The big tractor maker we already supply wants a crop-spraying drone to sell under its own name. It's for farms and contractors with fields that are too wet, too steep or too small for a boom sprayer. They'd take 20,000 a year at 5,500 euros each, one battery included, and they reopen the price every January. So every motor and every extra tool has to earn its place.

It has to lift a full 20 litre tank, so 20 kg of liquid, and spray up to 14 litres a minute. The operator wants to set the drops finer or coarser in flight, and to see how much liquid is really left. With the tank full it should hover for 5 minutes and still land with a fifth of its charge. Their field chargers are for 52.2 V packs, so that voltage is fixed. It must see obstacles ahead and follow the ground by itself. Two people lift it, so I want 32 kg ready to fly with the battery in and the tank empty.

Between fields it rides on a flatbed 2 m wide, and it may take up 1.2 m of the bed's length. One person has to get it ready by hand, without tools, and change the battery with gloves on. It works in dust and crop chemicals and gets hosed down every evening. If an arm isn't properly ready for flight, the aircraft should know before the pilot does.

## Design

**What 52 kg asks of the rotors**

The aircraft weighs 32 kg and the liquid 20 kg, so four rotors would each hover at 52 × 9.81 / 4 = 128 N. I allow 230 N at the peak, 1.8 times as much, for gusts and for braking a descent.

Eight rotors in coaxial pairs would fit shorter arms. They would also double the motors, controllers and hubs, which the price cannot bear. I choose four.

Each rotor is 1,270 mm across. The shafts stand 1,315 mm apart across the aircraft, so the rear tips pass with 45 mm between them and these arms leave little room for a larger rotor. Smaller ones cost energy, because hover power rises as the diameter falls: 1,000 mm rotors would need 27 per cent more.

**Motor and battery**

I estimate hover at 6,300 W. Even if all of it reached the shafts, at 1,770 rpm each would need 1,575 / 185 = 8.5 N·m. Torque rises with thrust, so the peak needs 8.5 × 230 / 128 = 15.3 N·m. The bought 100 by 28 mm outrunner gives 9 N·m rated and 16 at its peak. At 59 rpm per volt it reaches 3,080 rpm unloaded, and the peak needs 2,370. There is no gearing.

Two sealed 6002 bearings carry the 15 mm shaft. Lift passes from the bell to the shaft's head, and from a circlip under the lower bearing into the stator base.

Fourteen cells in series give the 52.2 V. At 15.5 Ah the pack holds 809 Wh. It drops between two moulded rails onto a blade connector. One latch holds it, and the handle leaves 44 mm for a gloved hand, still to be tried.

**A frame around the tank**

A central plate with arms in a cross would put the tank wholly above or below it. I use two side beams 305 mm apart, so that the tank's belly hangs between them and brings the liquid lower.

Each beam is a sawn 6061 box section, 25 by 55 mm with 2.5 mm walls. With no relief from the tank's weight, a front rotor bends it with 230 N × 0.70 m = 161 N·m, or 32 MPa on a section modulus of 5,030 mm³.

A die-cast crossbeam closes each end. The rear one is the front one turned over, so one tool makes both. One hinge seat and one arm root likewise serve all four corners. At 20,000 aircraft a year that is 40,000 to 80,000 castings from each tool, and machining is kept to the faces that seat, their edges and the holes.

**Arms that pack onto the flatbed**

With its rotors open the aircraft is over 2.5 m wide, so the arms must fold. Arms that pull off would leave power leads to plug in every field. Mine swing in by 135 degrees on 8 mm shoulder screws, with the leads running through the hinge.

The beams fall 10 degrees toward the nose, which sets the rear hinges 85 mm above the front ones. The fold axes also lean 8.5 degrees, so each front arm dips under the rear one. The front arm on each side folds first.

The tubes are bought carbon, 38 by 34 mm. At the root's mouth the peak lift bends them with 230 N × 0.539 m = 124 N·m, or 64 MPa. At the fold face the moment is 144 N·m. The seat's face bears a little of this, but I let the root's two ears carry it all as a couple 36 mm apart: 144 / 0.036 = 4.0 kN each, about 90 MPa of bearing pressure.

An over-centre handle pulls the fold shut through disc springs, with about 590 N at 71 mm from the pivot: 42 N·m. The rear arms need the most. Because the axis leans, lift opens them with 230 × sin 8.5° × 0.625 = 21 N·m. With the rotors turning the wrong way, motor torque would add 16 and leave 5 N·m to spare. All four therefore turn so that motor torque shuts the folds, and 42 N·m faces only 21.

The front motors tilt about their arms, so that thrust helps torque to yaw the aircraft. At 5 degrees the front tips would pass 33 mm apart, and under 20 mm from the brow over the vision unit. I choose 2 degrees, which by the layout keeps 39 mm and about 25. Thrust then adds 128 × sin 2° × 0.96 = 4.3 N·m of yaw a rotor instead of 10.7, so turning in gusts is to be tested. Both gaps must be checked with the blades bent; if either is too small, the tilt must shrink further. A catch holds the handle, and a switch senses it shut, so an open or unlocked arm is reported.

**Blades that stretch themselves**

Each blade turns on a hardened bush between two aluminium plates. Spinning stretches it, and washers under a disc spring keep it folded on the road. The pull, estimated at 4.5 kN at the peak, bears on the 12 mm bush and not on a thread. The blade is filled nylon, moulded over a nylon spar so that its thick root has an even wall.

**Knowing what is left in the tank**

A float misreads in a tilting tank, so three load cells weigh it. The tank must then rest freely: three pockets 6 mm deep sit on the cells' buttons, and nothing bolts it down. It is blown from HDPE with 3.5 mm walls. The seam runs through both neck and sump, so the two halves release both threads.

**Pumps and drops**

Under a pump's pressure, crop chemicals soon wear out a rotating shaft seal. Here a magnet ring drives the impeller through a closed cup, so only static O-rings hold the liquid. The coupling carries 0.3 N·m and the pump motor peaks at 0.25.

Pressure nozzles tie drop size to flow. Two atomisers with spinning toothed discs, 80 mm across, set it by speed instead. They hang under the rear motors, in the rotors' wash. At 7 litres a minute each, the motor's 0.15 N·m holds 0.15 / (0.117 kg/s × 0.04² m²) = 800 rad/s, or 7,700 rpm. Full speed, 14,000 rpm, lasts only to about 3.8 litres a minute.

**Plastics, leads and hoses**

Mouldings in the liquid are polypropylene, HDPE or acetal, with FKM seals. The shells of nose, tail and battery are PC-ABS, and most other dry mouldings are glass-filled nylon. The filler cap forms its thread in lugs behind windows, so its tool opens straight and needs no unscrewing core.

Most leads run inside the beams and arms, with slack bows in the crossbeams for the fold. The spray hoses are clipped outside the beams and run on through the rear arms. Split rubber inserts seal the ports. Each speed controller hangs under its arm in a finned case. Radars, cameras, flight modules, valves and the flow meter are bought complete.

**Building and servicing it**

The beams join the crossbeams first, then landing gear, hinge seats, load cells and rails. The tail box, the nose tub and the boards follow. Each arm then arrives complete with motor and controller, and the hoods, nose cover and tail hatch close the shells. The tank, leak-tested with its pumps, is lowered in; propellers and battery come last. For service, the tank lifts out once its hoses and leads are unplugged, and the tail hatch opens on two screws.

**Check against the brief**

- 20 litres, 20 kg: about 20 litres inside the walls, but only when filled to the neck; to be confirmed by filling.
- 14 litres a minute: to be tested.
- Drop size set in flight: by disc speed, up to 14,000 rpm at low flow but only about 7,700 at full flow. There the drops coarsen, and finer ones need less flow or a stronger atomiser motor. The buyer must say which sizes are needed at full flow. Drop sizes to be tested.
- 32 kg: missed. The pieces add up to about 34.5 kg, still to be weighed. Hover rises to 134 N and 8.9 N·m a rotor, almost the motor's rating, and peak thrust falls to 1.7 times hover. At least 2.5 kg must come out, first from castings and guards; whether these can spare it and stay strong enough must still be worked out.
- 5 minutes with a fifth left: at that mass hover takes about 6,800 W, and 647 Wh gives 5.7 minutes; to be tested. With 1,000 mm rotors it would be 4.5.
- 52.2 V: met, with 14 × 3.73 V.
- Flatbed: met, at about 1.0 m long of the 1.2 m allowed and 1.6 m wide of 2 m. The splayed blades set the width, not the arms.
- Folding without tools: met, with a thumb catch and a lever on each arm.
- Gloved battery change: not shown yet. The grip, the latch and the plug's pull must be tried in gloves; if the hand jams, the handle must be taller.
- Arm warning: met. A handle still at dead centre stands over 8 mm from a switch that reads 1.5 mm.
- Liquid left: weighed; accuracy to be tested.
- Obstacles and ground following: two radars and a binocular unit; to be tested.
- Dust, chemicals and hosing: to be tested. Solvents in some sprays crack PC-ABS; if the buyer's do, the shells need another plastic.
- 5,500 euros: not costed, which must be done before release. Four rotors, shared castings and the filler cap's straight-pull tool serve it.

Two weak spots stay open. The tank is held down only by its weight, and a bump on the flatbed could throw it off. Holding it is a need still missed: a keeper on the frame must stop it within the pockets' 6 mm, yet leave play for the cells. How the keeper passes the filler cap, stands a bump with the tank full and stays stiff enough not to shake with the rotors must still be worked out. There is no wired stop: the remote stops the motors and the battery's button cuts the supply, but it lies among the turning rotors. A risk assessment must settle whether the remote is enough, and the buyer must be asked.

The model that follows has neither the lighter parts nor the keeper yet. The release waits for both, for the check of the gaps with the blades bent, for the costing, and for the answer on the stop.

design.py (build123d, millimetres) builds the pieces and their assembly, and ends with product, the parts list, where each made piece names the folder of its shop programs. Its other words: bodies: what moves as one, the first standing still; joins: how the copies of a body hold; joints: a tree, each at 0 in the pose drawn; stops: copies that meet at the end of a range; cables: drawn only; order: each copy with the way it comes from, and how far; show: about six seconds of the product at work; limbs: a latch, tab or flap that bends as part of its piece; carries: the load of its use; yearly: how many are made in a year; spec: the ratings, loads, sizes and flows of such a product; drives: what moves each axis; tools: tool points with their payload; balances: it walks, flies, swims or balances. Part 1 of 5:

FILE: design.py
"""Folding crop-spraying quadcopter with a 20 litre tank. X forward, Y left, Z up."""

import functools
from math import atan2, cos, degrees, pi, radians, sin, tan

from build123d import *


ADD, CUT, KEEP = Mode.ADD, Mode.SUBTRACT, Mode.INTERSECT
SIDES = (-1, 1)  # right, left
WALL, DRAFT = 2.5, 1  # mouldings
COVE, RIB_ROOT, SHUT_OFF = WALL / 2, 0.6, 3  # their inside radii between walls and under ribs; the lean where steel shuts on steel
PITCH = {3: 0.5, 4: 0.7, 5: 0.8, 6: 1, 8: 1.25, 24: 2}  # ISO 261: coarse, and M24 fine
CLEAR = {3: 3.4, 3.5: 3.9, 4: 4.5, 5: 5.5}  # ISO 273 medium
PILOT, BOSS = 2.9, 8  # hole and boss for a 3.5 thread-forming screw
INSERT_D, INSERT_L = 4, 3  # heat-set insert M3
WASHER, SHOULDER_NECK, SHOULDER_THREAD = 1.6, 2.6, 11  # ISO 7089 M8; ISO 7379 shoulder screw 8, M6

# Frame: x along the side beams, which fall toward the nose
FRAME_HEIGHT, FRAME_SLOPE = 550, 10
BEAM_Y, BEAM_END, BEAM_W, BEAM_H, BEAM_WALL = 165, 196, 25, 55, 2.5
BEAM_BOLTS = [(164, BEAM_Y), (184, BEAM_Y)]
SLEEVE_L, RIVET_HOLE, RIVET_HEAD, RIVET_THREAD = 49.8, 6, 7, (-3.7, -8.2)  # sleeves and rivet nuts M4 in the beams
CABLE_CLIP, CABLE_CLIP_LEG, CABLE_CLIP_T = (-184, 8), 10.5, 1.2
HOSE_CLIP, HOSE_CLIP_LEG = (-72, -39), 18
FLANGE_PAD = 7.5  # the crossbeam's flanges where they are tapped
CORNER_SCREWS = [(240, 143), (220, 197)]
WEB_X, WEB, CROSS_MOUTH, CROSS_TIP, CROSS_TOP = 268, 4, 228, 155, 32
WEB_SCREWS = [(y, z) for y in (-65, 65) for z in (-16, 16)]
PORT_Y, PORT_D = 106, 36  # cable ports in the web

# Arm fold: x along the arm from its pad, y toward the pivot
PAD_X, PAD_Y, PAD_WALL = 246, 197, 7
ARM_SWEEP, ARM_LENGTH, FOLD_ROLL, FOLD = 45, 651, 8.5, 135
MOTOR_CANT = {1: 2, -1: 0}  # about the arm, so that a front rotor's thrust helps its torque to yaw the aircraft
TUBE_D, TUBE_BORE, TUBE_SEAT = 38, 34, 38.1
SEAT_L, SEAT_W, SEAT_H, SEAT_FLOOR, THROAT = 26, 48, 58, 5, 31
SEAT_SCREWS = [(y, z) for y in (-14, 14) for z in (-19, 19)]
PIVOT_Y, PIVOT_D, EAR_R, EAR, SPACER = 35, 8, 10, 6.5, 1.6
SEAT_GAP = SEAT_H / 2 - EAR
ROOT_END, ROOT_FLANGE, ROOT_D, ROOT_BOLT_X, BOLT_SEAT = 112, 6, 47, 92, 21.5
LOCK_X, LOCK_Y, LOCK_PIN_D, LONG_PIN, SHORT_PIN, PIN_FLAT, LINK_D, LINK_L = 12, -36, 10, 23, 20, 4, 8, 27.5
HEEL_X, HEEL_R, THROW, PAST_CENTRE, HANDLE_L, HANDLE_BACK = 38, 5, 12, 8, 70, 7
FORK_W, CRADLE, STACK_FREE, STACK_FITTED = 24, 2.2, 7.5, 6.5  # the disc springs draw the fold shut with 590 N
HANDLE_LIFT, HANDLE_REST, HANDLE_STOP, CATCH_BEND = 48, 38, 50, 8
LINK_FREE, LINK_SWING = 36, {1: 37.5, -1: 49}  # the raised handle then meets the nose or the tail
HEEL = (-THROW * cos(radians(PAST_CENTRE)), -THROW * sin(radians(PAST_CENTRE)))  # from the handle's pin
HANDLE_X = HEEL_X - HEEL[0]
SPINE_Y, SPINE_W, SPINE_DRAFT, CATCH_X, CATCH_W, CATCH_T, CATCH_FLOOR, CATCH_BARB = -25.6, 10.4, 0.6, 102, 12, 1.6, 2, 1.2
SWITCH_H, SWITCH_SEAT, SWITCH_PORT_X, SWITCH_PORT = 4.7, 3, 83, 4
CATCH = Pos(SEAT_L, SPINE_Y, 0) * Rot(0, 0, SPINE_DRAFT) * Pos(CATCH_X - SEAT_L, 0, 0) * Rot(90, 0, 0)  # on the root's spine, z outward
CLIP_X, CLIP_W, CLIP_SCREW, CLIP_LIP = {1: 100, -1: -52}, 20, 17, 7.5

# Arm end: x outward from the rotor shaft, z up from the tube's axis
MOUNT_L, MOUNT_W, MOUNT_TOP, MOUNT_PLATE, MOUNT_BOLT_X = 70, 76, 25.5, 5, 28
MOTOR_SCREWS = [(x, y) for x in (-14, 14) for y in (-31, 31)]
STALK_SCREWS = [(x, y) for x in (-13, 13) for y in (-18, 18)]
DROP_D, DROP_X = 24, -2  # way down to the stalk
GUARD_FLOOR, GUARD_TOP, GUARD_HALF = -58, 39, 55
GUARD_SCREWS, GUARD_BOSS, GUARD_WELL = [(-36, -36.5), (-36, 36.5), (53, 0)], 22, 61
GUARD_LOWER = [(GUARD_FLOOR, -72, 42, 47), (-28, -76, 85, GUARD_HALF - 0.5), (0, -77, 86, GUARD_HALF)]  # z, inner end, tip, half width
GUARD_UPPER = [GUARD_LOWER[-1], (24, -75, 68, GUARD_HALF - 0.3), (GUARD_TOP, -60, 53, 52)]
ESC_X, ESC_L, ESC_W, ESC_TOP, ESC_FLOOR, ESC_FINS, ESC_WALL = -126, 152, 66, -24, -45, -60, 3
ESC_LID = ESC_TOP + 0.85  # on a gasket of 1
STRAP_X, STRAP_Y, STRAP_W, STRAP_EAR, STRAP_GAP = 69, 26, 12, 4.6, 0.3
STRAP_SCREWS = [(x, y) for x in (-STRAP_X, STRAP_X) for y in (-STRAP_Y, STRAP_Y)]
ESC_BOARD, ESC_BOARD_SCREWS = (124, 56), [(-57, -23.5), (-57, 23.5), (32, -24.5), (32, 24.5), (8, 0)]  # three of them round the gap pad
ESC_FEED = [(-40, -5), (-40, 5), (-26, 0)]  # plus, minus, signal
ESC_PHASES = [(57, -23.5), (57, 14.5), (57, 23.5)]
THICK_LEAD, THIN_LEAD = 5, 3
ESC_LAMP_X, FIN_PITCH, BOARD, BOARD_BOSS, GAP_PAD, BULLET_H = -59, 7.8, 1.6, 1, 1.5, 12

# Lift motor and rotor
BASE_D, BASE_TOP, HUB_D, HUB_TOP = 88, 33, 43, 75
SHAFT_D, BEARING_D, BEARING_W, BEARING_Z = 15, 32, 9, (36, 66)  # bearings 6002
STATOR_D, STATOR_H, STATOR_Z, SLOTS, POLES = 100, 28, 45, 36, 42
BELL_D, BELL_RIM, BELL_LIP, BELL_TOP, RING_Z, RING_BORE = 110, 78, 81, 83, 42, 106
SHAFT_END, SHAFT_HEAD_D, SHAFT_HEAD_Z, SHAFT_TOP = 32, 20, 91, 96
GROOVE_D, GROOVE_W = 14.3, 1.1  # DIN 471
COOLER_D, COOLER_Z, COOLER_SCREWS = 132, 86, [(x, y) for x in (-35, 35) for y in (-35, 35)]
CLAMP_Z, CLAMP_T, CLAMP_W, BLADE_PIVOT = 94, 4, 50, 38
CLAMP_SCREWS = [(x, y) for x in (-11, 11) for y in (-16, 16)]
CLAMP_RIM, CLAMP_R = [(-53, 12), (-18, CLAMP_W / 2), (18, CLAMP_W / 2), (53, 12)], 12
CLAMP_HOLES = [(SHAFT_HEAD_D + 0.2, [(0, 0)]), (8.1, [(-BLADE_PIVOT, 0), (BLADE_PIVOT, 0)]), (5.3, CLAMP_SCREWS)]
ROTOR_D, SHANK, SHANK_R, BLADE_WASHER = 1270, 15, 18, 2
BUSH_D, BLADE_SPRING_FREE, BLADE_SPRING_FITTED = 12, 1.6, 1  # a disc spring presses each shank with 575 N
BLADE_Z, CLAMP_GAP = CLAMP_Z + CLAMP_T + BLADE_WASHER + SHANK / 2, SHANK + 2 * BLADE_WASHER + BLADE_SPRING_FITTED
BLADE = [(10, 13, 27, 0, 13, 0), (50, 17, 42, 7, 11, 0), (95, 26, 78, 15, 9, 0), (145, 31, 98, 16, 8, 0), (215, 30, 95, 13, 7, 1), (300, 26, 82, 10, 5.8, 2),
         (390, 21, 68, 8, 5, 4), (480, 15, 54, 7, 4, 6), (550, 8, 41, 6, 3, 8), (ROTOR_D / 2 - BLADE_PIVOT, -6, 20, 6, 2, 10)]  # from the pivot: x, leading edge, chord, pitch, thickness, rise
SPAR_D, SPAR_T, SPAR_CHORD = 26, (6, 4.7, 3.5, 2.8, 2.2, 1.5), (0.1, 0.2, 0.48, 0.74)  # thick at the blade's first stations; shares of the chord
ROTOR_ANGLES = (42, 20, 118, 28)

# Landing gear: the loop's corners as x and height in its own leaning plane
LEG_D, LEG_WALL, LEG_BEND, LEG_LEAN, SKID_Y, SKID_Z = 20, 2, 50, 6, 218, 17
LOOP = [(-217, 526), (-360, 152), (-311, 0), (-188, 0), (-120, 46), (68, 46), (136, 0), (254, 0), (288, 146), (236, 446)]
FOOT_X, FOOT_L, FOOT_SCREW_Y = (-241, 179), 44, 17
SOCKET_DEPTH, SOCKET_D, SOCKET_FLANGE, LEG_BOLT_Z, LEG_SEAT = 48, 29, 5, -32, 12.5
SOCKET_PLAN = [(155, 153), (180, 153), (232, 133), (252, 135), (259, 180), (222, 210), (155, 182)]
BAR_D, BAR_WALL, BAR_Z, BAR_SEAT, TEE_FLOOR, TEE_REACH, TEE_BOLT = 16, 1.5, 241, 10, 17, 40, 31
RADAR_D, RADAR_L, RADAR_BASE, RADAR_DROP, RADAR_SWING, HANGER_T = 108, 144, 18, 74, 8, 3.5
HANGER_SCREWS, RADAR_SCREWS = [(0, 0), (0, 26)], [(-32, 0), (16, -28), (16, 28)]

# Load cells under the tank
CELL_SCREWS, CELL_H, CELL_BALL_Z, CELL_BALL, FRONT_CELL_X, CELL_SPACER = (50, 62), 14, 16, 12, 184, 25
BUTTON_R, POCKET, POCKET_PLAY = 8, 6, 0.6
SIDE_CELL_X = FRONT_CELL_X - (CROSS_TOP + CELL_SPACER - BEAM_H / 2) / tan(radians(FRAME_SLOPE))  # level with the front one
FRAME = Pos(0, 0, FRAME_HEIGHT) * Rot(0, FRAME_SLOPE, 0)
LOAD_CELLS = [FRAME * Pos(SIDE_CELL_X, side * BEAM_Y, BEAM_H / 2) for side in SIDES] + [FRAME * Pos(FRONT_CELL_X, 0, CROSS_TOP + CELL_SPACER)]
SHOULDER_Z = (LOAD_CELLS[0] * Pos(0, 0, CELL_BALL_Z)).position.Z + CELL_BALL - POCKET

# Tank: z, rear, front, and half widths at the rear, the seam and the front, and the corners' radius
TANK_SEAM, TANK_WALL, TANK_TOP, TANK_FLOOR, TANK_EDGE, SCOOP_Y = 45, 3.5, 730, 305, 7, 131
TANK_HEAD = [(SHOULDER_Z, -66, 205, 160, 182, 88, 26), (700, -65, 178, 156, 180, 94, 26), (720, -58, 166, 150, 175, 90, 21), (TANK_TOP, -42, 148, 136, 162, 80, 10)]
TANK_BELLY = [(TANK_FLOOR, 12, 126, 98, 112, 100, 14), (340, 10, 156, 120, 138, 120, 22), (450, 8, 174, 126, 146, 118, 22), (520, -4, 174, 130, 146, 100, 22),
              (SHOULDER_Z - 5, -22, 178, 140, 151, 84, 22), (SHOULDER_Z + 8, -34, 190, 150, 164, 91, 34)]
NECK_Y, NECK_Z, NECK_TILT, NECK_D, NECK_L, NECK_PITCH, CAP_D = 120, 764, 9, 100, 20, 6, 118
SUMP_D, SUMP_Z, SUMP_PITCH, OUTLET_D, GASKET, SQUEEZE, STRAINER_RIM = 44, 287, 6, 24, 2, 0.4, 2
COLLAR_D, MANIFOLD_BORE, SPIGOT_D, SUMP_RING_T = 35, 27.4, 33, 1.5  # DIN 471
BEAD_W, BEAD_FLANK, BEAD_H, CAP_PLAY, LUG_SHARE = 3.2, 12, 2.5, 3, 0.64  # moulded threads of neck and sump: they engage by 2

# Pumps: z outward from the manifold's end
PUMP_Y, PUMP_Z, PUMP_W, INLET_D, INLET_L, INLET_RECESS = 46, 262, 54, 24, 16, (27.2, 2.6)
THRUST_Z, PUMP_PIN_L, STEM_D, STEM_FLAT, STEM_BORE, STEM_Z = 6.8, 38, 10, 4.3, 6, (8, 33.7)
SPOUT_D, SPOUT_GRIP, COUPLER_END = 8, 16, 60  # parallel stem for a push-in fitting 8, ISO 14743
FIN_D, SLING_Y, SLING_Z, SLING_W, SLING_T, TAB_T = 54, 96, 298, 15, 1.5, 3.5
CUP_Z, CAN_END, PUMP_MOTOR_Z, PUMP_RISE, SPOUT_Z, SPOUT_END = 20, 42, 96, 25, 9, 44
PUMP_SCREWS = [(x, y) for x in (-21.5, 21.5) for y in (-21.5, 21.5)]
SMALL_D, SMALL_H, SMALL_SHAFT, SMALL_FLAT = 35, 36, 6, 2.5  # outrunner 2820
SMALL_SCREWS, SMALL_LEAD, VALVE_LEAD, MOTOR_CABLE, VALVE_CABLE = [(0, -12.5), (0, 12.5)], (-13, -7), (-7, -12.5), 3.5, 2
SEAL_FOOT = 2  # the motor's base squeezes it to 1.5 round the lead
METER_X, METER_Z, METER_H, METER_Y, STAY_T, STAY_Y, STAY_Z = 4, 372, 66, 16, 4, 9, (PUMP_Z - 12, 390)
STAY_SCREWS = [(0, STAY_Z[0]), (-STAY_Y, PUMP_Z + 10), (STAY_Y, PUMP_Z + 10)]
HOSE_D = 10

# Atomisers: z up from the disc
DISC_D, DISC_AT, DISC_TILT, DISC_TEETH, DISC_HUB = 80, (24, 0, -314), 12, 36, 9
SPINNER_D, FEED_Z, FEED_END, SPINNER_Z, SPINNER_TOP = 46, 13, 40, 24, 64
SPINNER_SCREWS, LUG_SCREWS = [(0, -26), (0, 26)], [(-8, 76), (8, 76)]
STALK_D, STALK_TOP, STALK_END, STALK_FIN = 28, -MOUNT_TOP - WALL, -222, 5.5
VALVE_TOP, VALVE_H, VALVE_IN, VALVE_OUT, VALVE_SCREWS = -150, 70, (36, 9), (47, 9), [(24, -164), (24, -206)]

# Battery
PACK_X, PACK_Z, PACK_T, PACK_W, PACK_H, LID_H, GRIP_H = -122, 462, 96, 290, 160, 26, 56
PACK_SCREW_Y, PACK_SCREW_Z, GRIP_Y, GRIP_BAR, GRIP_W, BUTTON_Y = 100, 153, 66, 12, 22, -118
CELLS, CELL_SIZE = 14, (84, 19.5, 138)
FUSE_Y, FUSE_TAB, FUSE_PITCH, HOLDER_T, HOLDER_SEAT, LUG_T, LUG_L = 104, 1.8, 50.8, 8, 13, 3, 16  # MEGA fuse
FUSE_STUDS, HOLDER_SCREWS = [(k * FUSE_PITCH / 2, 0) for k in SIDES], [(0, k * 17) for k in SIDES]
SINK, SINK_Y = (70, 32), -30  # over the main switch
BMS_BOARD, BMS_Z, BMS_SCREWS = (76, 150), 174, [(x, y) for x in (-32, 32) for y in (-69, 69)]
PLUG_X, PLUG_Z, PLUG_T, PLUG_HALF, PLUG_SCREW_Y, SOCKET_Z = -48.5, 146, 24, 40, 34, 104
RAIL_T, RAIL_FLOOR, RAIL_SCREWS = 3, 4, [(-30, 110), (30, 110)]
PACK_DRAFT, RAIL_PLAY, RAIL_TOP, LATCH_Z, LEDGE, LATCH_TOP = 0.6, 0.3, 138, 182, 2.6, 212
BRACKET_T, BRACKET_W, BRACKET_R, BRACKET_TAIL, BRACKET_RISE = 2, 84, 3, -260, 19

# Nose and tail, in the frame: each row is a height and half of the outline there
NOSE_BACK, NOSE_FRONT, NOSE_FLOOR, NOSE_HALF, SEAM_Z, NOSE_EAVE, NOSE_TOP = 278, 400, -78, 134, 33, 82, 102
NOSE_TUB = [(NOSE_FLOOR, [(NOSE_BACK + 1.2, 120), (NOSE_FRONT - 1.2, 120)]), (-66, [(NOSE_BACK + 1, NOSE_HALF - 2), (NOSE_FRONT - 1, NOSE_HALF - 2)]), (SEAM_Z, [(NOSE_BACK, NOSE_HALF), (NOSE_FRONT, NOSE_HALF)])]
NOSE_HOOD = [(SEAM_Z, [(132, 184), (238, 176), (NOSE_BACK + 4, NOSE_HALF), (NOSE_FRONT, NOSE_HALF)]),
             (NOSE_EAVE, [(148, 176), (236, 168), (NOSE_BACK + 2, 128), (NOSE_FRONT - 0.6, 128)]), (NOSE_TOP, [(190, 146), (228, 142), (NOSE_BACK - 8, 104), (368, 96)])]
COVER_SCREWS, COVER_BOSS_X, HOOD_SCREW = [(-84, -50), (84, -50)], 411, (50, 40)
RADAR_X, RADAR_Z = 315, 609
BROW_X, EYE_Y, EYE_Z, EYE_SCREW_Y = 388, 63, 100, 40
LAMP_AT, LAMP_YAW, NOSE_TIP, NOSE_RAKE, CHEEK_Z = (428, 99, 57), 27, 452, 8, 36
FLANK_DIMPLE = (376, 53)
NOSE_BOARD, NOSE_BOARD_AT = (100, 230), (339, 0, -62)
NOSE_BOARD_SCREWS = [(x, y) for x in (-44, 44) for y in (-109, 0, 109)]
MODULE_Y, MODULE_SCREW_Y = (-86, -36, 86), 18  # spray, avionics, radio
CHIN_Z, CHIN_WALL, CHIN_SCREWS = -96, 3, [(x, y) for x in (306, 370) for y in (-58, 30)]
CHIN = [(CHIN_Z, [(296, 72), (380, 76)]), (NOSE_FLOOR, [(282, 104), (388, 84)])]
CAMERA_AT, GIMBAL_Y, GIMBAL_SCREW, SPOT_AT, AERIAL_AT = (348, 0, -123), -32, 8, (362, 60), (326, 112)
TAIL_BACK, TAIL_TOP = -322, 78
TAIL_BOX = [(-WEB_X, -90, 30, 138), (TAIL_BACK, -94, 32, 140)]  # x, bottom, top, half width
HATCH_GASKET, HATCH_GAP = 1, 0.7
TAIL_HATCH = [(TAIL_BACK - HATCH_GAP, *TAIL_BOX[-1][1:]), (-330, -93, 31.5, 138), (-348, -68, 28, 102)]
TAIL_HOOD = [(SEAM_Z, [(-348, 100), (-328, 142), (-256, 163), (-210, 165)]), (62, [(-344, 98), (-326, 139), (-256, 160), (-212, 162)]), (TAIL_TOP, [(-316, 88), (-302, 130), (-254, 154), (-217, 155)])]
TAIL_SCREWS, RTK_AT, TAIL_NOTCH_Y = [(-112, -48), (112, -48)], (-270, 120), 50
POWER_BOARD, POWER_BOARD_AT = (160, 96), (-284, 0, -25)
POWER_BOARD_SCREWS = [(-74, -42), (74, -42), (-41, 42), (41, 42)]

# Where the cables meet the boards, for the left side
POWER_PADS = {"pack": (8, 25), "rear plus": (71, 38), "rear minus": (71, 24), "front plus": (71, 10), "front minus": (71, -4)}
TAIL_PLUGS = {"controller": (52, 38), "atomiser": (52, 24), "switch": (52, 10), "trunk": (52, -4), "payload": (52, -20), "battery": (20, -33)}
NOSE_PLUGS = {"trunk": (-34, 94), "controller": (-34, 76), "switch": (-34, 58), "cell": (-34, 40), "mast": (-34, 16), "lamp": (36, 90), "chin": (36, 50), "eyes": (36, 20)}
TAIL_LANES = {"rear plus": (106, 13, 5), "rear minus": (106, 4, 5), "front plus": (106, -5, 5), "front minus": (106, -13, 5), "controller": (115, 10, 3), "atomiser": (117, 2, 3.5), "switch": (116, -7, 2),
              "trunk": (97, -9, 5), "payload": (95, 0, 5)}  # through the ports: y, z and the lead's diameter
NOSE_LANES = {"controller": (102, -6, 3), "switch": (110, 8, 2), "cell": (112, -10, 3), "trunk": (94, 4, 5), "coax": (102, 12, 2.5)}
PACK_LANES = {"plus": (POWER_PADS["pack"][0], 0, 9), "minus": (-POWER_PADS["pack"][0], 0, 9), "data": (0, -11, 3)}
LAMP_PORT = (66, -16)
PACK_LEAD, ARM_LEAD = 6.5, 3.8  # plated holes
BMS_PADS = {"plus": (0, 8), "minus": (20, 52), "plug": (-16, 8), "taps": (-12.5, 58), "button": (0, -67), "data": (20, -6)}

# Where the groups lie
ENDS = {1: Location(), -1: Rot(0, 180, 0)}  # front and rear crossbeam
ARMS = [(1, -1), (1, 1), (-1, 1), (-1, -1)]  # end and side: front right, front left, rear left, rear right
PADS = {side: Pos(PAD_X, side * PAD_Y, 0) * Rot(0, -FRAME_SLOPE, 0) * Rot(0, 0, side * ARM_SWEEP) * Rot(90 - side * (90 + FOLD_ROLL), 0, 0) for side in SIDES}
HINGES = [FRAME * ENDS[end] * PADS[side] for end, side in ARMS]
HEADINGS = [degrees(atan2(side, end)) for end, side in ARMS]
SPIN = [-1, 1, -1, 1]  # anticlockwise from above; each motor's torque shuts its arm's fold
HUBS = [Pos((hinge * Pos(ARM_LENGTH, 0, 0)).position) * Rot(0, 0, heading) * Rot(spin * MOTOR_CANT[end], 0, 0) for hinge, heading, spin, (end, _) in zip(HINGES, HEADINGS, SPIN, ARMS)]
ROTORS = [hub * Rot(0, 0, angle - heading) for hub, angle, heading in zip(HUBS, ROTOR_ANGLES, HEADINGS)]
ESCS = [hub * Pos(ESC_X, 0, 0) for hub in HUBS]
FOLDED = Pos(SEAT_L, PIVOT_Y, 0) * Rot(0, 0, FOLD) * Pos(-SEAT_L, -PIVOT_Y, 0)
LOOPS = {side: Pos(0, side * SKID_Y, SKID_Z) * Rot(90 + side * LEG_LEAN, 0, 0) for side in SIDES}
NECK = Pos(TANK_SEAM, NECK_Y, NECK_Z) * Rot(-NECK_TILT, 0, 0)
SUMP = Pos(TANK_SEAM, 0, PUMP_Z)
PUMPS = [SUMP * Rot(0, PUMP_RISE, 0) * Plane((0, 0, 0), (-1, 0, 0), (0, side, 0)).offset(PUMP_Y).location for side in SIDES]
SPINNER = Pos(DISC_AT) * Rot(0, -DISC_TILT, 0)
SPINNERS = [hub * SPINNER for hub in HUBS[2:]]
PACK = Pos(PACK_X, 0, PACK_Z)
ALONG_X, ALONG_Y = Plane.YZ, Plane((0, 0, 0), (1, 0, 0), (0, -1, 0))  # sketches in (y, z) rising along +x, and in (x, z) rising along -y


# ---------------------------------------------------------------- features

def point(place, *xyz):
    return (place * Pos(*xyz)).position


def way(place, *xyz):
    return (point(place, *xyz) - place.position).normalized()


def outline(corners, r=0, inset=0):
    """A polygon with rounded corners, drawn smaller by inset."""
    corners = list(corners)
    if sum(a[0] * b[1] - a[1] * b[0] for a, b in zip(corners, corners[1:] + corners[:1])) < 0:
        corners.reverse()
    if inset:
        old = [Vector(c) for c in corners]
        inward = [Vector(0, 0, 1).cross(b - a).normalized() for a, b in zip(old, old[1:] + old[:1])]
        corners = [c + (inward[k - 1] + inward[k]) * (inset / (1 + inward[k - 1].dot(inward[k]))) for k, c in enumerate(old)]
    with BuildSketch() as shape:
        Polygon(*corners, align=None)
        if r:
            fillet(shape.vertices(), r - inset)
    return shape.sketch


def oblong(x0, x1, y0, y1, r=0, inset=0):
    return outline([(x0, y0), (x1, y0), (x1, y1), (x0, y1)], r, inset)


def panel(length, width, r=0, inset=0):
    return oblong(-length / 2, length / 2, -width / 2, width / 2, r, inset)


def both_sides(half):
    return list(half) + [(x, -y) for x, y in reversed(half)]


def prism(sketch, z0, z1, draft=0, on=Plane.XY, mode=ADD):
    """Extrudes a sketch from z0 to z1, narrowing by the draft."""
    solid = extrude(sketch, amount=abs(z1 - z0), taper=draft, mode=Mode.PRIVATE)
    add((solid if z1 > z0 else solid.mirror(Plane.XY)).moved(on.offset(z0).location), mode=mode)


def block(x0, x1, y0, y1, z0, z1, on=Plane.XY, mode=ADD):
    prism(oblong(x0, x1, y0, y1), min(z0, z1), max(z0, z1), on=on, mode=mode)


def turned(profile, at=((0, 0),), on=Plane.XY, mode=ADD, r=0):
    """Revolves a profile of (radius, z) about each place."""
    solid = revolve(Plane.XZ * outline(profile, r), Axis.Z, mode=Mode.PRIVATE)
    add([solid.moved(on.location * Pos(x, y, 0)) for x, y in at], mode=mode)


def post(d, z0, z1, draft=0, at=((0, 0),), on=Plane.XY, mode=ADD):
    """Round bosses or holes, d across at z0 and narrowing by the draft."""
    turned([(0, z0), (d / 2, z0), (d / 2 - abs(z1 - z0) * tan(radians(draft)), z1), (0, z1)], at, on, mode)


def pilots(z0, z1, at, on=Plane.XY):
    """Cored holes for thread-forming screws, whose pins come from z0."""
    post(PILOT, z0, z1, 0.55, at, on, CUT)


def ring(bore, d, z0, z1, **where):
    turned([(bore / 2, z0), (d / 2, z0), (d / 2, z1), (bore / 2, z1)], **where)


def around(count, sketch, z0, z1, draft=0, start=0, mode=ADD):
    """A circular pattern of ribs, teeth or windows."""
    with BuildPart() as one:
        prism(sketch, z0, z1, draft)
    with PolarLocations(0, count, start):
        add(one.part, mode=mode)


def hole(at, along, d, depth, place=Location(), tap=False, ream=False, **more):
    """A machined hole: d is its finished size, or its thread; more may give a fine pitch or a countersink."""
    return {"at": point(place, *at), "along": way(place, *along), "d": d, "depth": depth, "tap": tap, "ream": ream, "pitch": tap and PITCH[d], **more}


def drill(holes):
    """Cuts the holes; under a thread the tap drill runs on for three pitches."""
    with BuildPart() as tools:
        for h in holes:
            r, deep = h["d"] / 2, h["depth"]
            core, end = (r - h["pitch"] / 2, deep + 3 * h["pitch"]) if h["tap"] else (r, deep)
            step = [(core, deep), (core, end)] if h["tap"] else []
            mouth = [(h["countersink"] / 2 + 1, -1), (r, h["countersink"] / 2 - r)] if "countersink" in h else [(r, -1)]
            turned([(0, -1), *mouth, (r, deep), *step, (0, end + 0.6 * core)], on=Plane(h["at"], z_dir=h["along"]))
    add(tools.part, mode=CUT)


def lofted(sections, mode=ADD):
    loft([s.face() for s in sections], ruled=True, mode=mode)


def parted(corners, half, draft, on, r=0):
    """Extrudes an outline so far to both sides of its parting face, with draft."""
    for k in SIDES:
        lofted([on * outline(corners, r), on.offset(k * half) * outline(corners, r, half * tan(radians(draft)))])


def bolt_way(size, half, at, on):
    """Holes right through a sleeve, with a flat seat for the head and the nut, half from its middle."""
    r, spot = CLEAR[size] / 2, size + 1
    turned([(0, -half - 6), (spot + 0.4, -half - 6), (spot, -half), (r, -half), (r, half), (spot, half), (spot + 0.4, half + 6), (0, half + 6)], at, on, CUT)


def skin(rows, r, inset=0, on=Plane.XY):
    """A cover's outside, or what lies inset within it, lofted through rows of (height, corners) from its shut end to its rim."""
    inward = inset if rows[1][0] > rows[0][0] else -inset
    (z0, first), (z1, second) = rows[:2]
    knee = 0.4 * inward
    levels = [(z0 + inward, first, 0.6 * inset), (z1 + knee * (len(rows) > 2), second, inset), *((z, corners, inset) for z, corners in rows[2:])]
    if len(rows) == 2 or abs(first[0][0] - second[0][0]) < abs(z1 - z0) / 2:
        levels[0] = (z0 + inward, first, inset)
    with BuildPart() as body:
        lofted([on.offset(z) * outline(corners, r, less) for z, corners, less in levels])
    return body.part


def roots(piece, axis, at):
    """The edges round all that stands on the piece's floor, which lies there along the axis."""
    floor = piece.faces().filter_by(axis).filter_by_position(axis, at - 0.01, at + 0.01)
    return ShapeList(edge for face in floor for wire in face.inner_wires() for edge in wire.edges())


def creases(piece, hollow=True):
    """The edges where faces meet in a sharp inside corner, or else in a sharp outside one."""
    beside = {}
    for face in piece.faces():
        for edge in face.edges():
            beside.setdefault(edge, []).append(face)

    def is_crease(edge):
        middle = edge @ 0.5
        first, second = (beside[edge][k].normal_at(middle) for k in (0, -1))
        return first.get_angle(second) > 12 and piece.is_inside(middle + (first - second) * 0.1) == hollow

    return piece.edges().filter_by(is_crease)


def coved(room, axis, level, r=COVE):
    """A cover's room, with one ring of its edges rounded, counted along the axis."""
    return room.fillet(r, room.edges().group_by(axis)[level])


def symmetric(rows):
    return [(z, both_sides(half)) for z, half in rows]


# ---------------------------------------------------------------- frame

def folded_tube(end):
    """A point on the left arm's axis when folded, and its direction, in the frame."""
    place = ENDS[end] * PADS[1] * FOLDED
    return place.position, way(place, 1, 0, 0)


def clip_place(end, side):
    """On the beam's outer face: z outward, x along the folded tube."""
    along = folded_tube(end)[1]
    return Plane((CLIP_X[end], side * (BEAM_Y + BEAM_W / 2), 0), (side * along.X, 0, side * along.Z), (0, side, 0)).location


RAILS = [PACK * Rot(0, 0, 90 + 90 * side) for side in SIDES]


P_CLIP, *HOSE_CLIPS = (Plane((x, side * (BEAM_Y + BEAM_W / 2), z), (0, 0, 1), (0, side, 0)).location for (x, z), side in ((CABLE_CLIP, 1), (HOSE_CLIP, -1), (HOSE_CLIP, 1)))


def rivet_seats(side):
    """In the frame: where a beam has its rivet nuts, z out of the wall."""
    return [*(Pos(SIDE_CELL_X + x, side * BEAM_Y, BEAM_H / 2) for x in CELL_SCREWS),
            *(clip_place(end, side) * Pos(k * CLIP_SCREW, 0, 0) for end in SIDES for k in SIDES),
            *(FRAME.inverse() * PACK * Pos(x, side * (BEAM_Y - BEAM_W / 2), z) * Rot(side * 90, 0, 0) for x, z in RAIL_SCREWS),
            HOSE_CLIPS[side > 0] * Pos(HOSE_CLIP_LEG, 0, 0), *([P_CLIP * Pos(CABLE_CLIP_LEG, 0, 0)] if side > 0 else [])]


def beam_holes(side):
    return [*(hole((end * x, 0, BEAM_H / 2), (0, 0, -1), CLEAR[5], BEAM_H + 1) for end in SIDES for x, _ in BEAM_BOLTS),
            *(hole((0, 0, 0), (0, 0, -1), RIVET_HOLE, BEAM_WALL + 2, Pos(0, -side * BEAM_Y, 0) * seat, countersink=RIVET_HEAD) for seat in rivet_seats(side))]


def make_rivet_nut():
    """As set: the head flush, the neck folded to a collar behind the wall."""
    r, head, (neck, end) = RIVET_HOLE / 2, RIVET_HEAD / 2, RIVET_THREAD
    with BuildPart() as nut:
        turned([(2.35, 0), (head, 0), (r, r - head), (r, -BEAM_WALL), (4, -BEAM_WALL), (4, neck + 0.2), (r, neck + 0.2), (r, end), (2, end), (2, neck), (2.35, neck)])
    return nut.part


def make_p_clip(d, leg):
    axis = [(0, d / 2 + CABLE_CLIP_T)]
    with BuildPart() as clip:
        post(d + 2 * CABLE_CLIP_T, -5, 5, at=axis, on=ALONG_Y)
        block(0, leg + 5, -5, 5, 0, 2 * CABLE_CLIP_T)
        post(d, -5, 5, at=axis, on=ALONG_Y, mode=CUT)
        post(4.4, 0, 3, at=[(leg, 0)], mode=CUT)
    return clip.part


def side_beam(side):
    with BuildPart() as beam:
        with BuildSketch(ALONG_X):
            RectangleRounded(BEAM_W, BEAM_H, BEAM_WALL + 0.5)
            RectangleRounded(BEAM_W - 2 * BEAM_WALL, BEAM_H - 2 * BEAM_WALL, 0.5, mode=CUT)
        extrude(amount=BEAM_END, both=True)
        drill(beam_holes(side))
    return beam.part


def make_right_beam():
    return side_beam(-1)


def make_left_beam():
    return side_beam(1)


EDGE_BREAK = 0.5
CROSS_PLAN = [(CROSS_MOUTH, 92), (190, 152), (CROSS_TIP, 154), (CROSS_TIP, 184), (222, 224), (WEB_X + 10, 226)]
CROSS_HOLES = [*(hole((x, side * y, CROSS_TOP), (0, 0, -1), CLEAR[5], 2 * CROSS_TOP + 1) for x, y in BEAM_BOLTS for side in SIDES),
               *(hole((x, side * y, up * CROSS_TOP), (0, 0, -up), 5, FLANGE_PAD + 2.5, tap=True) for x, y in CORNER_SCREWS for side in SIDES for up in SIDES),
               *(hole((FRONT_CELL_X + x, 0, CROSS_TOP), (0, 0, -1), 4, FLANGE_PAD + 2.5, tap=True) for x in CELL_SCREWS),
               *(hole((0, y, z), (-1, 0, 0), 5, PAD_WALL + 2, PADS[side], tap=True) for y, z in SEAT_SCREWS for side in SIDES)]


def channel(half, web, pad):
    """The crossbeam's outside or its room: half high at the tips, with draft toward the web, and cut off by both arm pads."""
    with BuildPart() as body:
        prism(panel(480, 2 * half, 4), CROSS_TIP - 5, WEB_X - web, 0.7, ALONG_X)
        fillet(body.edges().group_by(Axis.X)[-1], 2)
        for side in SIDES:
            split(bisect_by=Plane(point(PADS[side], -pad, 0, 0), z_dir=way(PADS[side], 1, 0, 0)), keep=Keep.BOTTOM)
    return body.part


@functools.cache
def crossbeam_casting():
    """A channel that opens toward the tank; each end is an arm's pad and a fork for a side beam."""
    with BuildPart() as beam:
        add(channel(CROSS_TOP + 1.8, 0, 0))
        add(channel(BEAM_H / 2 + 1.5, WEB, PAD_WALL), mode=CUT)
        for side in SIDES:
            prism(oblong(side * 48 - 1.8, side * 48 + 1.8, -30, 30), WEB_X - 1, CROSS_MOUTH + 8, 1.5, ALONG_X)  # rib
            for up in SIDES:  # lands for the side beam
                lofted([ALONG_X.offset(x) * oblong(side * (BEAM_Y - 2 - half), side * (BEAM_Y - 2 + half), up * (BEAM_H / 2 - stock), up * 30) for x, half, stock in ((CROSS_TIP, 5.5, 0.2), (WEB_X - 2, 7.5, 1.7))])
        for y, up in [(0, 1)] + [(side * y, up) for _, y in CORNER_SCREWS for side in SIDES for up in SIDES]:  # pads for the threads
            lofted([ALONG_X.offset(x) * oblong(y - half, y + half, up * (CROSS_TOP - FLANGE_PAD + lean), up * 30) for x, half, lean in ((CROSS_TIP, 4.4, 1.2), (WEB_X - 2, 5.9, -0.3))])
        add(channel(CROSS_TOP + 1.8, 0, 0), mode=KEEP)
        prism(outline(both_sides(CROSS_PLAN), 6), -40, 40, mode=KEEP)
        post(PORT_D, WEB_X + 1, WEB_X - WEB - 1, 2, [(-PORT_Y, 0), (0, 0), (PORT_Y, 0)], ALONG_X, CUT)
        post(CLEAR[4], WEB_X + 1, WEB_X - WEB - 1, 2, WEB_SCREWS, ALONG_X, CUT)
    return beam.part


def between_flanges():
    """The crossbeam's plan from one finished flange to the other, cut off by both arm pads."""
    with BuildPart() as body:
        prism(outline(both_sides(CROSS_PLAN), 6), -CROSS_TOP, CROSS_TOP)
        for side in SIDES:
            split(bisect_by=Plane(PADS[side].position, z_dir=way(PADS[side], 1, 0, 0)), keep=Keep.BOTTOM)
    return body.part


def make_crossbeam():
    with BuildPart() as faced:
        add(between_flanges())
        chamfer(faced.faces().filter_by(Axis.Z).edges(), EDGE_BREAK)
    with BuildPart() as beam:
        add(crossbeam_casting())
        add(faced.part, mode=KEEP)
        for side in SIDES:
            block(CROSS_TIP - 1, BEAM_END + 0.5, side * (BEAM_Y - 14), side * (BEAM_Y + 14), -BEAM_H / 2, BEAM_H / 2, mode=CUT)
            post(THROAT, 1, -PAD_WALL - 2, on=Plane(PADS[side] * ALONG_X.location), mode=CUT)
        drill(CROSS_HOLES)
    return beam.part


SEAT_HOLES = [hole((SEAT_L, PIVOT_Y, SEAT_H / 2), (0, 0, -1), PIVOT_D + 0.05, SEAT_H + 2, ream=True),
              hole((LOCK_X, LOCK_Y, LONG_PIN / 2), (0, 0, -1), LOCK_PIN_D, LONG_PIN + 2, ream=True)]


def ear(shape, z0, z1):
    """A lug between two heights, with draft both ways from the fold's split face."""
    with BuildPart() as lug:
        prism(shape, z0 - 1, z1 + 1)
        lean = 80 * tan(radians(DRAFT))
        prism(outline([(SEAT_L - 80, z0 + lean), (SEAT_L, z0), (SEAT_L + 80, z0 + lean), (SEAT_L + 80, z1 - lean), (SEAT_L, z1), (SEAT_L - 80, z1 - lean)]), -60, 60, on=ALONG_Y, mode=KEEP)
    add([lug.part, lug.part.mirror(Plane.XY)])


def pivot_eye(tail):
    with BuildSketch() as eye:
        with Locations((SEAT_L, PIVOT_Y)):
            Circle(EAR_R)
        add(outline(tail))
    return eye.sketch


@functools.cache
def hinge_seat_casting():
    with BuildPart() as seat:
        prism(panel(SEAT_W, SEAT_H, 9), SEAT_L, 0, DRAFT, ALONG_X)
        ear(pivot_eye([(SEAT_L, 14), (SEAT_L, PIVOT_Y), (SEAT_L - 6, PIVOT_Y + 8), (1, 24), (1, 14)]), SEAT_GAP - 0.7, SEAT_H / 2 + 0.7)
        ear(outline([(SEAT_L, -21), (SEAT_L, LOCK_Y - 9), (LOCK_X - 5, LOCK_Y - 8), (1, LOCK_Y + 2), (1, -21)]), 4.5, LONG_PIN / 2)
        prism(panel(SEAT_W, SEAT_H, 9, 4), SEAT_L, SEAT_FLOOR, 2, ALONG_X, CUT)
        post(THROAT + 0.5, SEAT_FLOOR + 1, -1, 2, on=ALONG_X, mode=CUT)
        post(CLEAR[5] + 0.3, SEAT_FLOOR + 1, -1, 2, SEAT_SCREWS, ALONG_X, CUT)
    return seat.part


def make_hinge_seat():
    with BuildPart() as seat:
        add(hinge_seat_casting())
        block(-1, 50, SEAT_W / 2, 50, -SEAT_GAP, SEAT_GAP, mode=CUT)
        for up in SIDES:
            block(-1, 50, 0, 50, up * SEAT_H / 2, up * 40, mode=CUT)
        drill(SEAT_HOLES)
    return seat.part


ROOT_HOLES = [SEAT_HOLES[0], hole((0, 0, 0), (0, 0, -1), 3, 8, CATCH, tap=True), hole((SWITCH_PORT_X - CATCH_X, 0, 0), (0, 0, -1), SWITCH_PORT, 9, CATCH)]
ROOT_EAR = SEAT_GAP - SPACER


@functools.cache
def arm_root_casting():
    heel_y, lip = LOCK_Y + HEEL[1], HEEL_X - HEEL_R + CRADLE
    with BuildPart() as root:
        prism(panel(SEAT_W, SEAT_H, 9), SEAT_L, SEAT_L + ROOT_FLANGE, 2, ALONG_X)
        post(ROOT_D, SEAT_L, ROOT_END, 0.7, on=ALONG_X)
        ear(pivot_eye([(SEAT_L, 6), (SEAT_L, PIVOT_Y), (SEAT_L + 6, PIVOT_Y + 8), (80, 6)]), ROOT_EAR - EAR + 1, ROOT_EAR + 0.7)
        prism(oblong(SPINE_Y, -20, -SPINE_W / 2, SPINE_W / 2), SEAT_L, ROOT_END, SPINE_DRAFT, ALONG_X)
        prism(oblong(heel_y - 5.6, -18, -FORK_W / 2, FORK_W / 2, 1.5), SEAT_L, lip, 2, ALONG_X)  # fork, with a cradle for the handle's heel
        post(2 * HEEL_R, -FORK_W, FORK_W, at=[(HEEL_X, heel_y)], mode=CUT)
        prism(oblong(LOCK_Y - 14, LOCK_Y + LINK_D / 2 + 0.4, -LINK_D / 2 - 0.7, LINK_D / 2 + 0.7, 3), lip + 1, SEAT_L - 1, 2, ALONG_X, CUT)
        prism(oblong(-28.5, -21, -8.5, 8.5, 2), SEAT_L, SEAT_L + 4, 5, ALONG_X, CUT)
        post(TUBE_SEAT - 0.4, ROOT_END, SEAT_L + ROOT_FLANGE, 0.55, on=ALONG_X, mode=CUT)
        post(THROAT + 0.5, SEAT_L + ROOT_FLANGE + 1, SEAT_L - 1, 2, on=ALONG_X, mode=CUT)
        bolt_way(5, BOLT_SEAT, [(ROOT_BOLT_X, 0)], Plane.XY)
    return root.part


def make_arm_root():
    with BuildPart() as root:
        add(arm_root_casting())
        turned([(0, SEAT_L + ROOT_FLANGE), (TUBE_SEAT / 2, SEAT_L + ROOT_FLANGE), (TUBE_SEAT / 2, ROOT_END - 0.5), (TUBE_SEAT / 2 + 0.5, ROOT_END), (0, ROOT_END)], on=ALONG_X, mode=CUT)
        for up in SIDES:
            block(0, ROOT_END, SEAT_W / 2, 50, up * ROOT_EAR, up * 40, mode=CUT)
        drill(ROOT_HOLES)
    return root.part


def handle_groove():
    """Room for the link between the cheeks, open at the tail for the key. Its floor stops on the screw's head."""
    head = PIN_FLAT + STACK_FITTED
    floor = [(-20, 0), (-15, -7), (-4, -9.5), (0, -9.5), (0.2, -6), (head, -6), (head + 2, -4.25), (HANDLE_L + 1, -4.25)]
    with BuildPart() as groove:
        prism(outline(floor + [(HANDLE_L + 1, 12), (-20, 12)]), -7, 7)
        prism(oblong(-22, HANDLE_L + 3, -6.7, 6.7), -13, 13, SHUT_OFF, ALONG_Y, KEEP)
    return groove.part


SWITCH_TARGET = CATCH.position.Y - CATCH_FLOOR - SWITCH_H - 0.5 - LOCK_Y  # the cheek's edge, 0.5 over the switch
HANDLE_HOLES = [hole((0, 0, SHORT_PIN / 2), (0, 0, -1), LOCK_PIN_D, SHORT_PIN + 2, ream=True)]


@functools.cache
def lock_handle_casting():
    """A toggle lever: its heel turns in the root's cradle, and draws the link past dead centre."""
    half, (x, y) = SHORT_PIN / 2, HEEL
    with BuildPart() as plan:
        for k in SIDES:
            prism(outline(both_sides([(-20, half), (20, half), (29, half - 1.5), (43, half - 1.5), (46, half), (HANDLE_L, half)]), 2), -y, 12 * k, 1.5, ALONG_Y)
    with BuildPart() as handle:
        with BuildSketch() as side:
            with Locations(HEEL):
                Circle(HEEL_R)
            add(outline([(x, y - 4.2), (-4, -8.5), (16, -8.5), (29, -HANDLE_BACK), (HANDLE_L + 2, -HANDLE_BACK), (HANDLE_L + 2, y), (HANDLE_L - 10, SWITCH_TARGET), (16, SWITCH_TARGET), (3, 8.5), (-4, 8.5), (x, y + 4.2)], 1.5))
        prism(side.sketch, -half - 1, half + 1)
        add(plan.part, mode=KEEP)
        add(handle_groove(), mode=CUT)
    return handle.part


def make_lock_handle():
    with BuildPart() as handle:
        add(lock_handle_casting())
        drill(HANDLE_HOLES)
    return handle.part


PIN_D = LOCK_PIN_D - 0.06
LONG_PIN_HOLES = [hole((LOCK_PIN_D / 2, 0, 0), (-1, 0, 0), 5, LOCK_PIN_D + 2, tap=True)]
SHORT_PIN_HOLES, FLAT_W = [hole((PIN_FLAT, 0, 0), (-1, 0, 0), 5.2, LOCK_PIN_D + 1)], 10.4


def lock_pin(length, holes):
    with BuildPart() as pin:
        Cylinder(PIN_D / 2, length)
        chamfer(pin.edges().filter_by(GeomType.CIRCLE), 0.5)
        drill(holes)
    return pin.part


def make_long_pin():
    return lock_pin(LONG_PIN, LONG_PIN_HOLES)


def make_short_pin():
    with BuildPart() as pin:
        add(lock_pin(SHORT_PIN, SHORT_PIN_HOLES))
        block(PIN_FLAT, PIN_D, -PIN_D, PIN_D, -FLAT_W / 2, FLAT_W / 2, mode=CUT)  # seat of the springs
    return pin.part


def make_disc_springs(bore, d, thick, count, fitted):
    """So many cones of this thickness, turn and turn about, as squeezed to their fitted height."""
    step = fitted / count
    cone = step - thick
    with BuildPart() as stack:
        for k in range(count):
            z, (low, high) = k * step, (bore / 2, d / 2)[::1 if (count - k) % 2 == 0 else -1]
            land = 0.1 * (high - low)
            turned([(low, z), (low + land, z), (high, z + cone), (high, z + step), (high - land, z + step), (low, z + thick)])
    return stack.part


CATCH_HALF = SHORT_PIN / 2 + 0.1
CATCH_TOP = CATCH.position.Y - LOCK_Y + HANDLE_BACK + 0.3  # the barb's underside


def make_lock_catch():
    """The shut handle lies between a stiff guide and a springy leg, whose square barb the thumb must push aside."""
    y, leg, z, spine = CATCH_HALF, CATCH_HALF + CATCH_T, CATCH_TOP, SPINE_W / 2 - 0.6
    section = [(spine, 0), (spine, -2), (spine + 2, -2), (spine + 2, 0), (leg, 0), (leg, z + 3), (leg + 3, z + 8), (y + 3, z + 8.6), (y, z + 3.6), (y - CATCH_BARB, z + 0.8), (y - CATCH_BARB, z), (y, z),
               (y, CATCH_FLOOR + 0.8), (y - 0.8, CATCH_FLOOR), (-y, CATCH_FLOOR), (-y, z - 4), (-y - 1.4, z), (-y - WALL, z), (-y - WALL, 0), (-spine - 2, 0), (-spine - 2, -2), (-spine, -2), (-spine, 0)]
    with BuildPart() as catch:
        parted(section, CATCH_W / 2, 0.6, ALONG_X)
        post(CLEAR[3], -1, CATCH_FLOOR + 1, mode=CUT)
    return catch.part


def make_fold_switch():
    """It sees the handle's cheek, and so reports an arm only when that is both open and locked."""
    with BuildPart() as switch:
        prism(oblong(-4, 4, -10, 6, 1), 0, SWITCH_H)
        post(3.2, 0, SWITCH_H, mode=CUT)
        post(6, SWITCH_SEAT, SWITCH_H, mode=CUT)
    return switch.part


def make_switch_grommet():
    r = SWITCH_PORT / 2
    with BuildPart() as grommet:
        turned([(1, -8), (r + 0.1, -8), (r + 0.1, 0), (r + 1.5, 0), (r + 1.5, 1), (r + 0.5, 1), (1, -1.5)])
    return grommet.part


def make_fold_grommet():
    r, back = THROAT / 2, -PAD_WALL
    with BuildPart() as grommet:
        turned([(r - 0.8, back - 1.5), (r + 1.5, back - 1.5), (r + 1.5, back), (r, back), (r, SEAT_FLOOR), (r + 1.5, SEAT_FLOOR), (r + 1.5, SEAT_FLOOR + 1.5), (r - 0.8, SEAT_FLOOR + 1.5)], on=ALONG_X)
    return grommet.part


def jaw_centre(end):
    """Where the folded tube crosses its clip: across and outward."""
    home, (start, along) = clip_place(end, 1).inverse(), folded_tube(end)
    return tuple(point(home, *start))[1:]


JAW_R = TUBE_D / 2 + WALL


def clip_strut(end):
    y, z = jaw_centre(end)
    return [(-15, 0), (15, 0), (y + 17, z - 12), (y - 17, z - 12)]


def arm_clip(end):
    (y, z), strut = jaw_centre(end), clip_strut(end)
    with BuildPart() as clip:
        for k in SIDES:
            prism(outline(strut), 0, k * CLIP_W / 2, 0.6, ALONG_X)
            post(2 * JAW_R + 7, 0, k * CLIP_W / 2, 0.6, [(y, z)], ALONG_X)
            prism(oblong(-9, 9, -1, 3.5), 0, k * (CLIP_SCREW + 6), 0.6, ALONG_X)  # screw lug
        block(-30, 30, -30, 30, -2, 0, mode=CUT)
        for k in SIDES:
            prism(outline(strut, 5, 3.5), k * CLIP_W / 2, 0, 0.6, ALONG_X, CUT)
            post(2 * JAW_R + 0.21, k * CLIP_W / 2, 0, 0.6, [(y, z)], ALONG_X, CUT)
            prism(oblong(y - 40, y + 40, z + CLIP_LIP, z + 40), k * CLIP_W / 2, 0, 0.6, ALONG_X, CUT)
        post(CLEAR[4], 0, 4, at=[(k * CLIP_SCREW, 0) for k in SIDES], mode=CUT)
    return clip.part


def make_front_clip():
    return arm_clip(1)


def make_rear_clip():
    return arm_clip(-1)

def make_clip_liner():
    with BuildPart() as liner:
        ring(TUBE_D, 2 * JAW_R, -CLIP_W / 2, CLIP_W / 2, on=ALONG_X)
        block(-CLIP_W, CLIP_W, -30, 30, CLIP_LIP, 30, mode=CUT)  # each lip closes 1.5 over the tube
    return liner.part


def make_load_cell():
    with BuildPart() as cell:
        block(-8, 70, -8, 8, 2, CELL_H)
        block(42, 70, -8, 8, 0, 2)
        post(8, -9, 9, at=[(19, 8), (25, 8)], on=ALONG_Y, mode=CUT)
        turned([(0, -4), (4, -4), (4, 0), (BUTTON_R, 2.5), (BUTTON_R, CELL_BALL), (0, CELL_BALL)], on=Plane(Pos(0, 0, CELL_BALL_Z) * Rot(0, -FRAME_SLOPE, 0)))  # level load button
        post(CLEAR[4], 0, CELL_H, at=[(x, 0) for x in CELL_SCREWS], mode=CUT)
    return cell.part


# ---------------------------------------------------------------- landing gear

def leg_top(end):
    """In the loop: the end of a leg, z along it and y square to the loop."""
    top, knee = (Vector(c) for c in (LOOP[:2] if end < 0 else LOOP[:-3:-1]))
    up = (top - knee).normalized()
    return Plane(top, (up.Y, -up.X, 0), up).location


SOCKETS = {(end, side): LOOPS[side] * leg_top(end) for end, side in ARMS}
BAR_DOWN = (BAR_Z - SOCKETS[-1, 1].position.Z) / way(SOCKETS[-1, 1], 0, 0, 1).Z


def tee_place(side):
    up = way(SOCKETS[-1, side], 0, 0, 1)
    return Plane(point(SOCKETS[-1, side], 0, 0, BAR_DOWN), Vector(0, -side, 0) + up * (side * up.Y), up).location


TEES = [tee_place(side) for side in SIDES]
BRANCH = Plane((0, 0, 0), (0, 1, 0), way(TEES[0].inverse(), 0, 1, 0))
BAR, BAR_HALF = Pos(TEES[1].position.X, 0, BAR_Z), TEES[1].position.Y - TEE_FLOOR - 0.5
HANGERS = [BAR * Rot(0, -RADAR_SWING, 0) * Plane((0, side * RADAR_L / 2, 0), (-side, 0, 0), (0, side, 0)).location for side in SIDES]
TEE_BOLTS = [(0, 0), (BRANCH.z_dir.X * TEE_BOLT, BRANCH.z_dir.Z * TEE_BOLT)]
LOOP_HOLES = [*(hole((0, LEG_D / 2, LEG_BOLT_Z), (0, -1, 0), 4.2, LEG_D + 1, leg_top(end)) for end in SIDES), hole((LEG_D / 2, 0, BAR_DOWN), (-1, 0, 0), 5, LEG_D + 1, leg_top(-1))]
BAR_HOLES = [*(hole((TEE_BOLTS[1][0], BAR_D / 2, TEE_BOLTS[1][1]), (0, -1, 0), 4.2, BAR_D + 1, BAR.inverse() * tee) for tee in TEES),
             *(hole((BAR_D / 2, 0, 8), (-1, 0, 0), 4.2, BAR_D + 1, BAR.inverse() * hanger) for hanger in HANGERS)]


def make_landing_loop():
    with BuildPart() as loop:
        with BuildLine() as path:
            FilletPolyline(*LOOP, radius=LEG_BEND)
        with BuildSketch(Plane(leg_top(-1))):
            Circle(LEG_D / 2)
            Circle(LEG_D / 2 - LEG_WALL, mode=CUT)
        sweep(path=path.line)
        drill(LOOP_HOLES)
    return loop.part


def socket_frame(end, side):
    return SOCKETS[end, side].inverse() * FRAME


def socket_holes(end, side):
    return [hole((0, 0, -SOCKET_DEPTH), (0, 0, 1), LEG_D + 0.2, SOCKET_DEPTH),
            *(hole((end * x, side * y, -CROSS_TOP), (0, 0, -1), CLEAR[5], SOCKET_FLANGE + 1, socket_frame(end, side)) for x, y in BEAM_BOLTS + CORNER_SCREWS)]


@functools.cache
def socket_casting(end, side):
    """A sleeve for the leg under a flange that lies on the crossbeam, with two webs between them."""
    frame = socket_frame(end, side)
    with BuildPart() as socket:
        prism(outline([tuple(point(frame, end * x, side * y, -CROSS_TOP))[:2] for x, y in SOCKET_PLAN], 7), 50, -20, 0.7)
        block(-300, 300, -300, 300, -CROSS_TOP - SOCKET_FLANGE, 0, Plane(frame), KEEP)
        post(SOCKET_D + 0.6, 26, -SOCKET_DEPTH, 0.8)
        for k in SIDES:
            near, far = Vector(-end * 8, k * 9, 1 - SOCKET_DEPTH), point(frame, end * 160, side * BEAM_Y + k * 9, -CROSS_TOP - 2)
            along = Vector(far.X - near.X, far.Y - near.Y, 0)
            web = Plane(near, along, (0, 0, 1))
            high = 1.3 * (far.Z - near.Z)
            with BuildPart(mode=Mode.PRIVATE) as gusset:
                lofted([web * oblong(0, 1, -1, 1), web.offset(high) * oblong(0, 1.3 * along.length, -2.2, 2.2)])
            add(gusset.part)
        block(-300, 300, -300, 300, -CROSS_TOP, 100, Plane(frame), CUT)
        post(LEG_D - 0.6, -SOCKET_DEPTH, 0, DRAFT, mode=CUT)
        post(15, 30, -1, 1.5, mode=CUT)
        bolt_way(4, LEG_SEAT, [(0, LEG_BOLT_Z)], ALONG_Y)
    return socket.part


def leg_socket(end, side):
    with BuildPart() as socket:
        add(socket_casting(end, side))
        drill(socket_holes(end, side))
    return socket.part


def make_front_right_socket():
    return leg_socket(1, -1)


def make_front_left_socket():
    return leg_socket(1, 1)


def make_rear_left_socket():
    return leg_socket(-1, 1)


def make_rear_right_socket():
    return leg_socket(-1, -1)


TEE_HOLES = [hole((0, 0, TEE_REACH), (0, 0, -1), BAR_D + 0.2, TEE_REACH - TEE_FLOOR, BRANCH.location)]


def tee_moulding():
    with BuildPart() as tee:
        turned([(0, -20), (12.5, -20), (13.5, -14), (13.5, 14), (12.5, 20), (0, 20)])
        post(BAR_D + 5.5, 0, TEE_REACH, on=BRANCH)
        for k in SIDES:
            post(9, 0, k * 11, 2, TEE_BOLTS[1:], ALONG_Y)
        post(LEG_D + 0.2 + 0.8, 21, -21, 0.55, mode=CUT)
        post(13.4, TEE_REACH + 2, 13, DRAFT, [(0, TEE_BOLTS[1][1] - 0.2)], ALONG_X, CUT)
        bolt_way(4, LEG_SEAT, TEE_BOLTS[:1], ALONG_Y)
        bolt_way(4, BAR_SEAT, TEE_BOLTS[1:], ALONG_Y)
    return tee.part


def make_tee():
    with BuildPart() as tee:
        add(tee_moulding())
        drill(TEE_HOLES)
    return tee.part


def make_crossbar():
    with BuildPart() as bar:
        ring(BAR_D - 2 * BAR_WALL, BAR_D, -BAR_HALF, BAR_HALF, on=ALONG_Y)
        drill(BAR_HOLES)
    return bar.part


def make_radar_hanger():
    with BuildPart() as hanger:
        arm = oblong(-9.5, 9.5, -RADAR_DROP - 11, 5, 9)
        prism(arm, 0, 9, 2)
        prism(oblong(-9.5, 9.5, -RADAR_DROP - 11, 5, 9, WALL), 10, HANGER_T, 2, mode=CUT)
        post(BAR_D + 8, 0, 16, DRAFT)
        post(BAR_D + 0.6, 17, -1, 0.6, mode=CUT)
        post(CLEAR[4], -1, 5, at=[(x, y - RADAR_DROP) for x, y in HANGER_SCREWS], mode=CUT)
        bolt_way(4, BAR_SEAT, [(0, 8)], ALONG_X)
    return hanger.part


FOOT_SCREWS = [(0, side * FOOT_SCREW_Y) for side in SIDES]


def make_foot():
    with BuildPart() as foot:
        prism(panel(FOOT_L, 28, 5), -STRAP_GAP, -SKID_Z, 3)
        post(BOSS, -STRAP_GAP, -14, DRAFT, FOOT_SCREWS)
        for x0, x1 in ((-19, -6), (-3, 3), (6, 19)):
            prism(oblong(x0, x1, -11.2, 11.2, 2), 0, 3.5 - SKID_Z, 2, mode=CUT)
        post(LEG_D, -FOOT_L, FOOT_L, on=ALONG_X, mode=CUT)
        pilots(0, -12.2, FOOT_SCREWS)
    return foot.part


def strap(d, screw_y, screw):
    """Half a clamp over a tube along x."""
    with BuildPart() as band:
        post(d + 2 * WALL, -STRAP_W, STRAP_W, on=ALONG_X)
        block(-STRAP_W, STRAP_W, -screw_y - 8, screw_y + 8, 0, STRAP_EAR)
        post(d, -STRAP_W, STRAP_W, on=ALONG_X, mode=CUT)
        prism(panel(STRAP_W, 2 * screw_y + 11, 4), 0, d, DRAFT, mode=KEEP)
        post(CLEAR[screw], 0, STRAP_EAR + 4, at=[(0, -screw_y), (0, screw_y)], mode=CUT)
    return band.part


def make_foot_strap():
    return strap(LEG_D, FOOT_SCREW_Y, 3.5)


def make_radar_base(screws):
    with BuildPart() as base:
        post(RADAR_D, 0, RADAR_BASE)
        chamfer(base.edges().group_by(Axis.Z)[0], 1.5)
        post(4, 0, 9, at=screws, mode=CUT)
    return base.part


def make_radome(screws=()):
    with BuildPart() as dome:
        post(RADAR_D - 1, RADAR_BASE, RADAR_L, DRAFT)
        fillet(dome.edges().group_by(Axis.Z)[-1], 5)
        if screws:
            post(4, RADAR_L - 9, RADAR_L, at=screws, mode=CUT)
    return dome.part
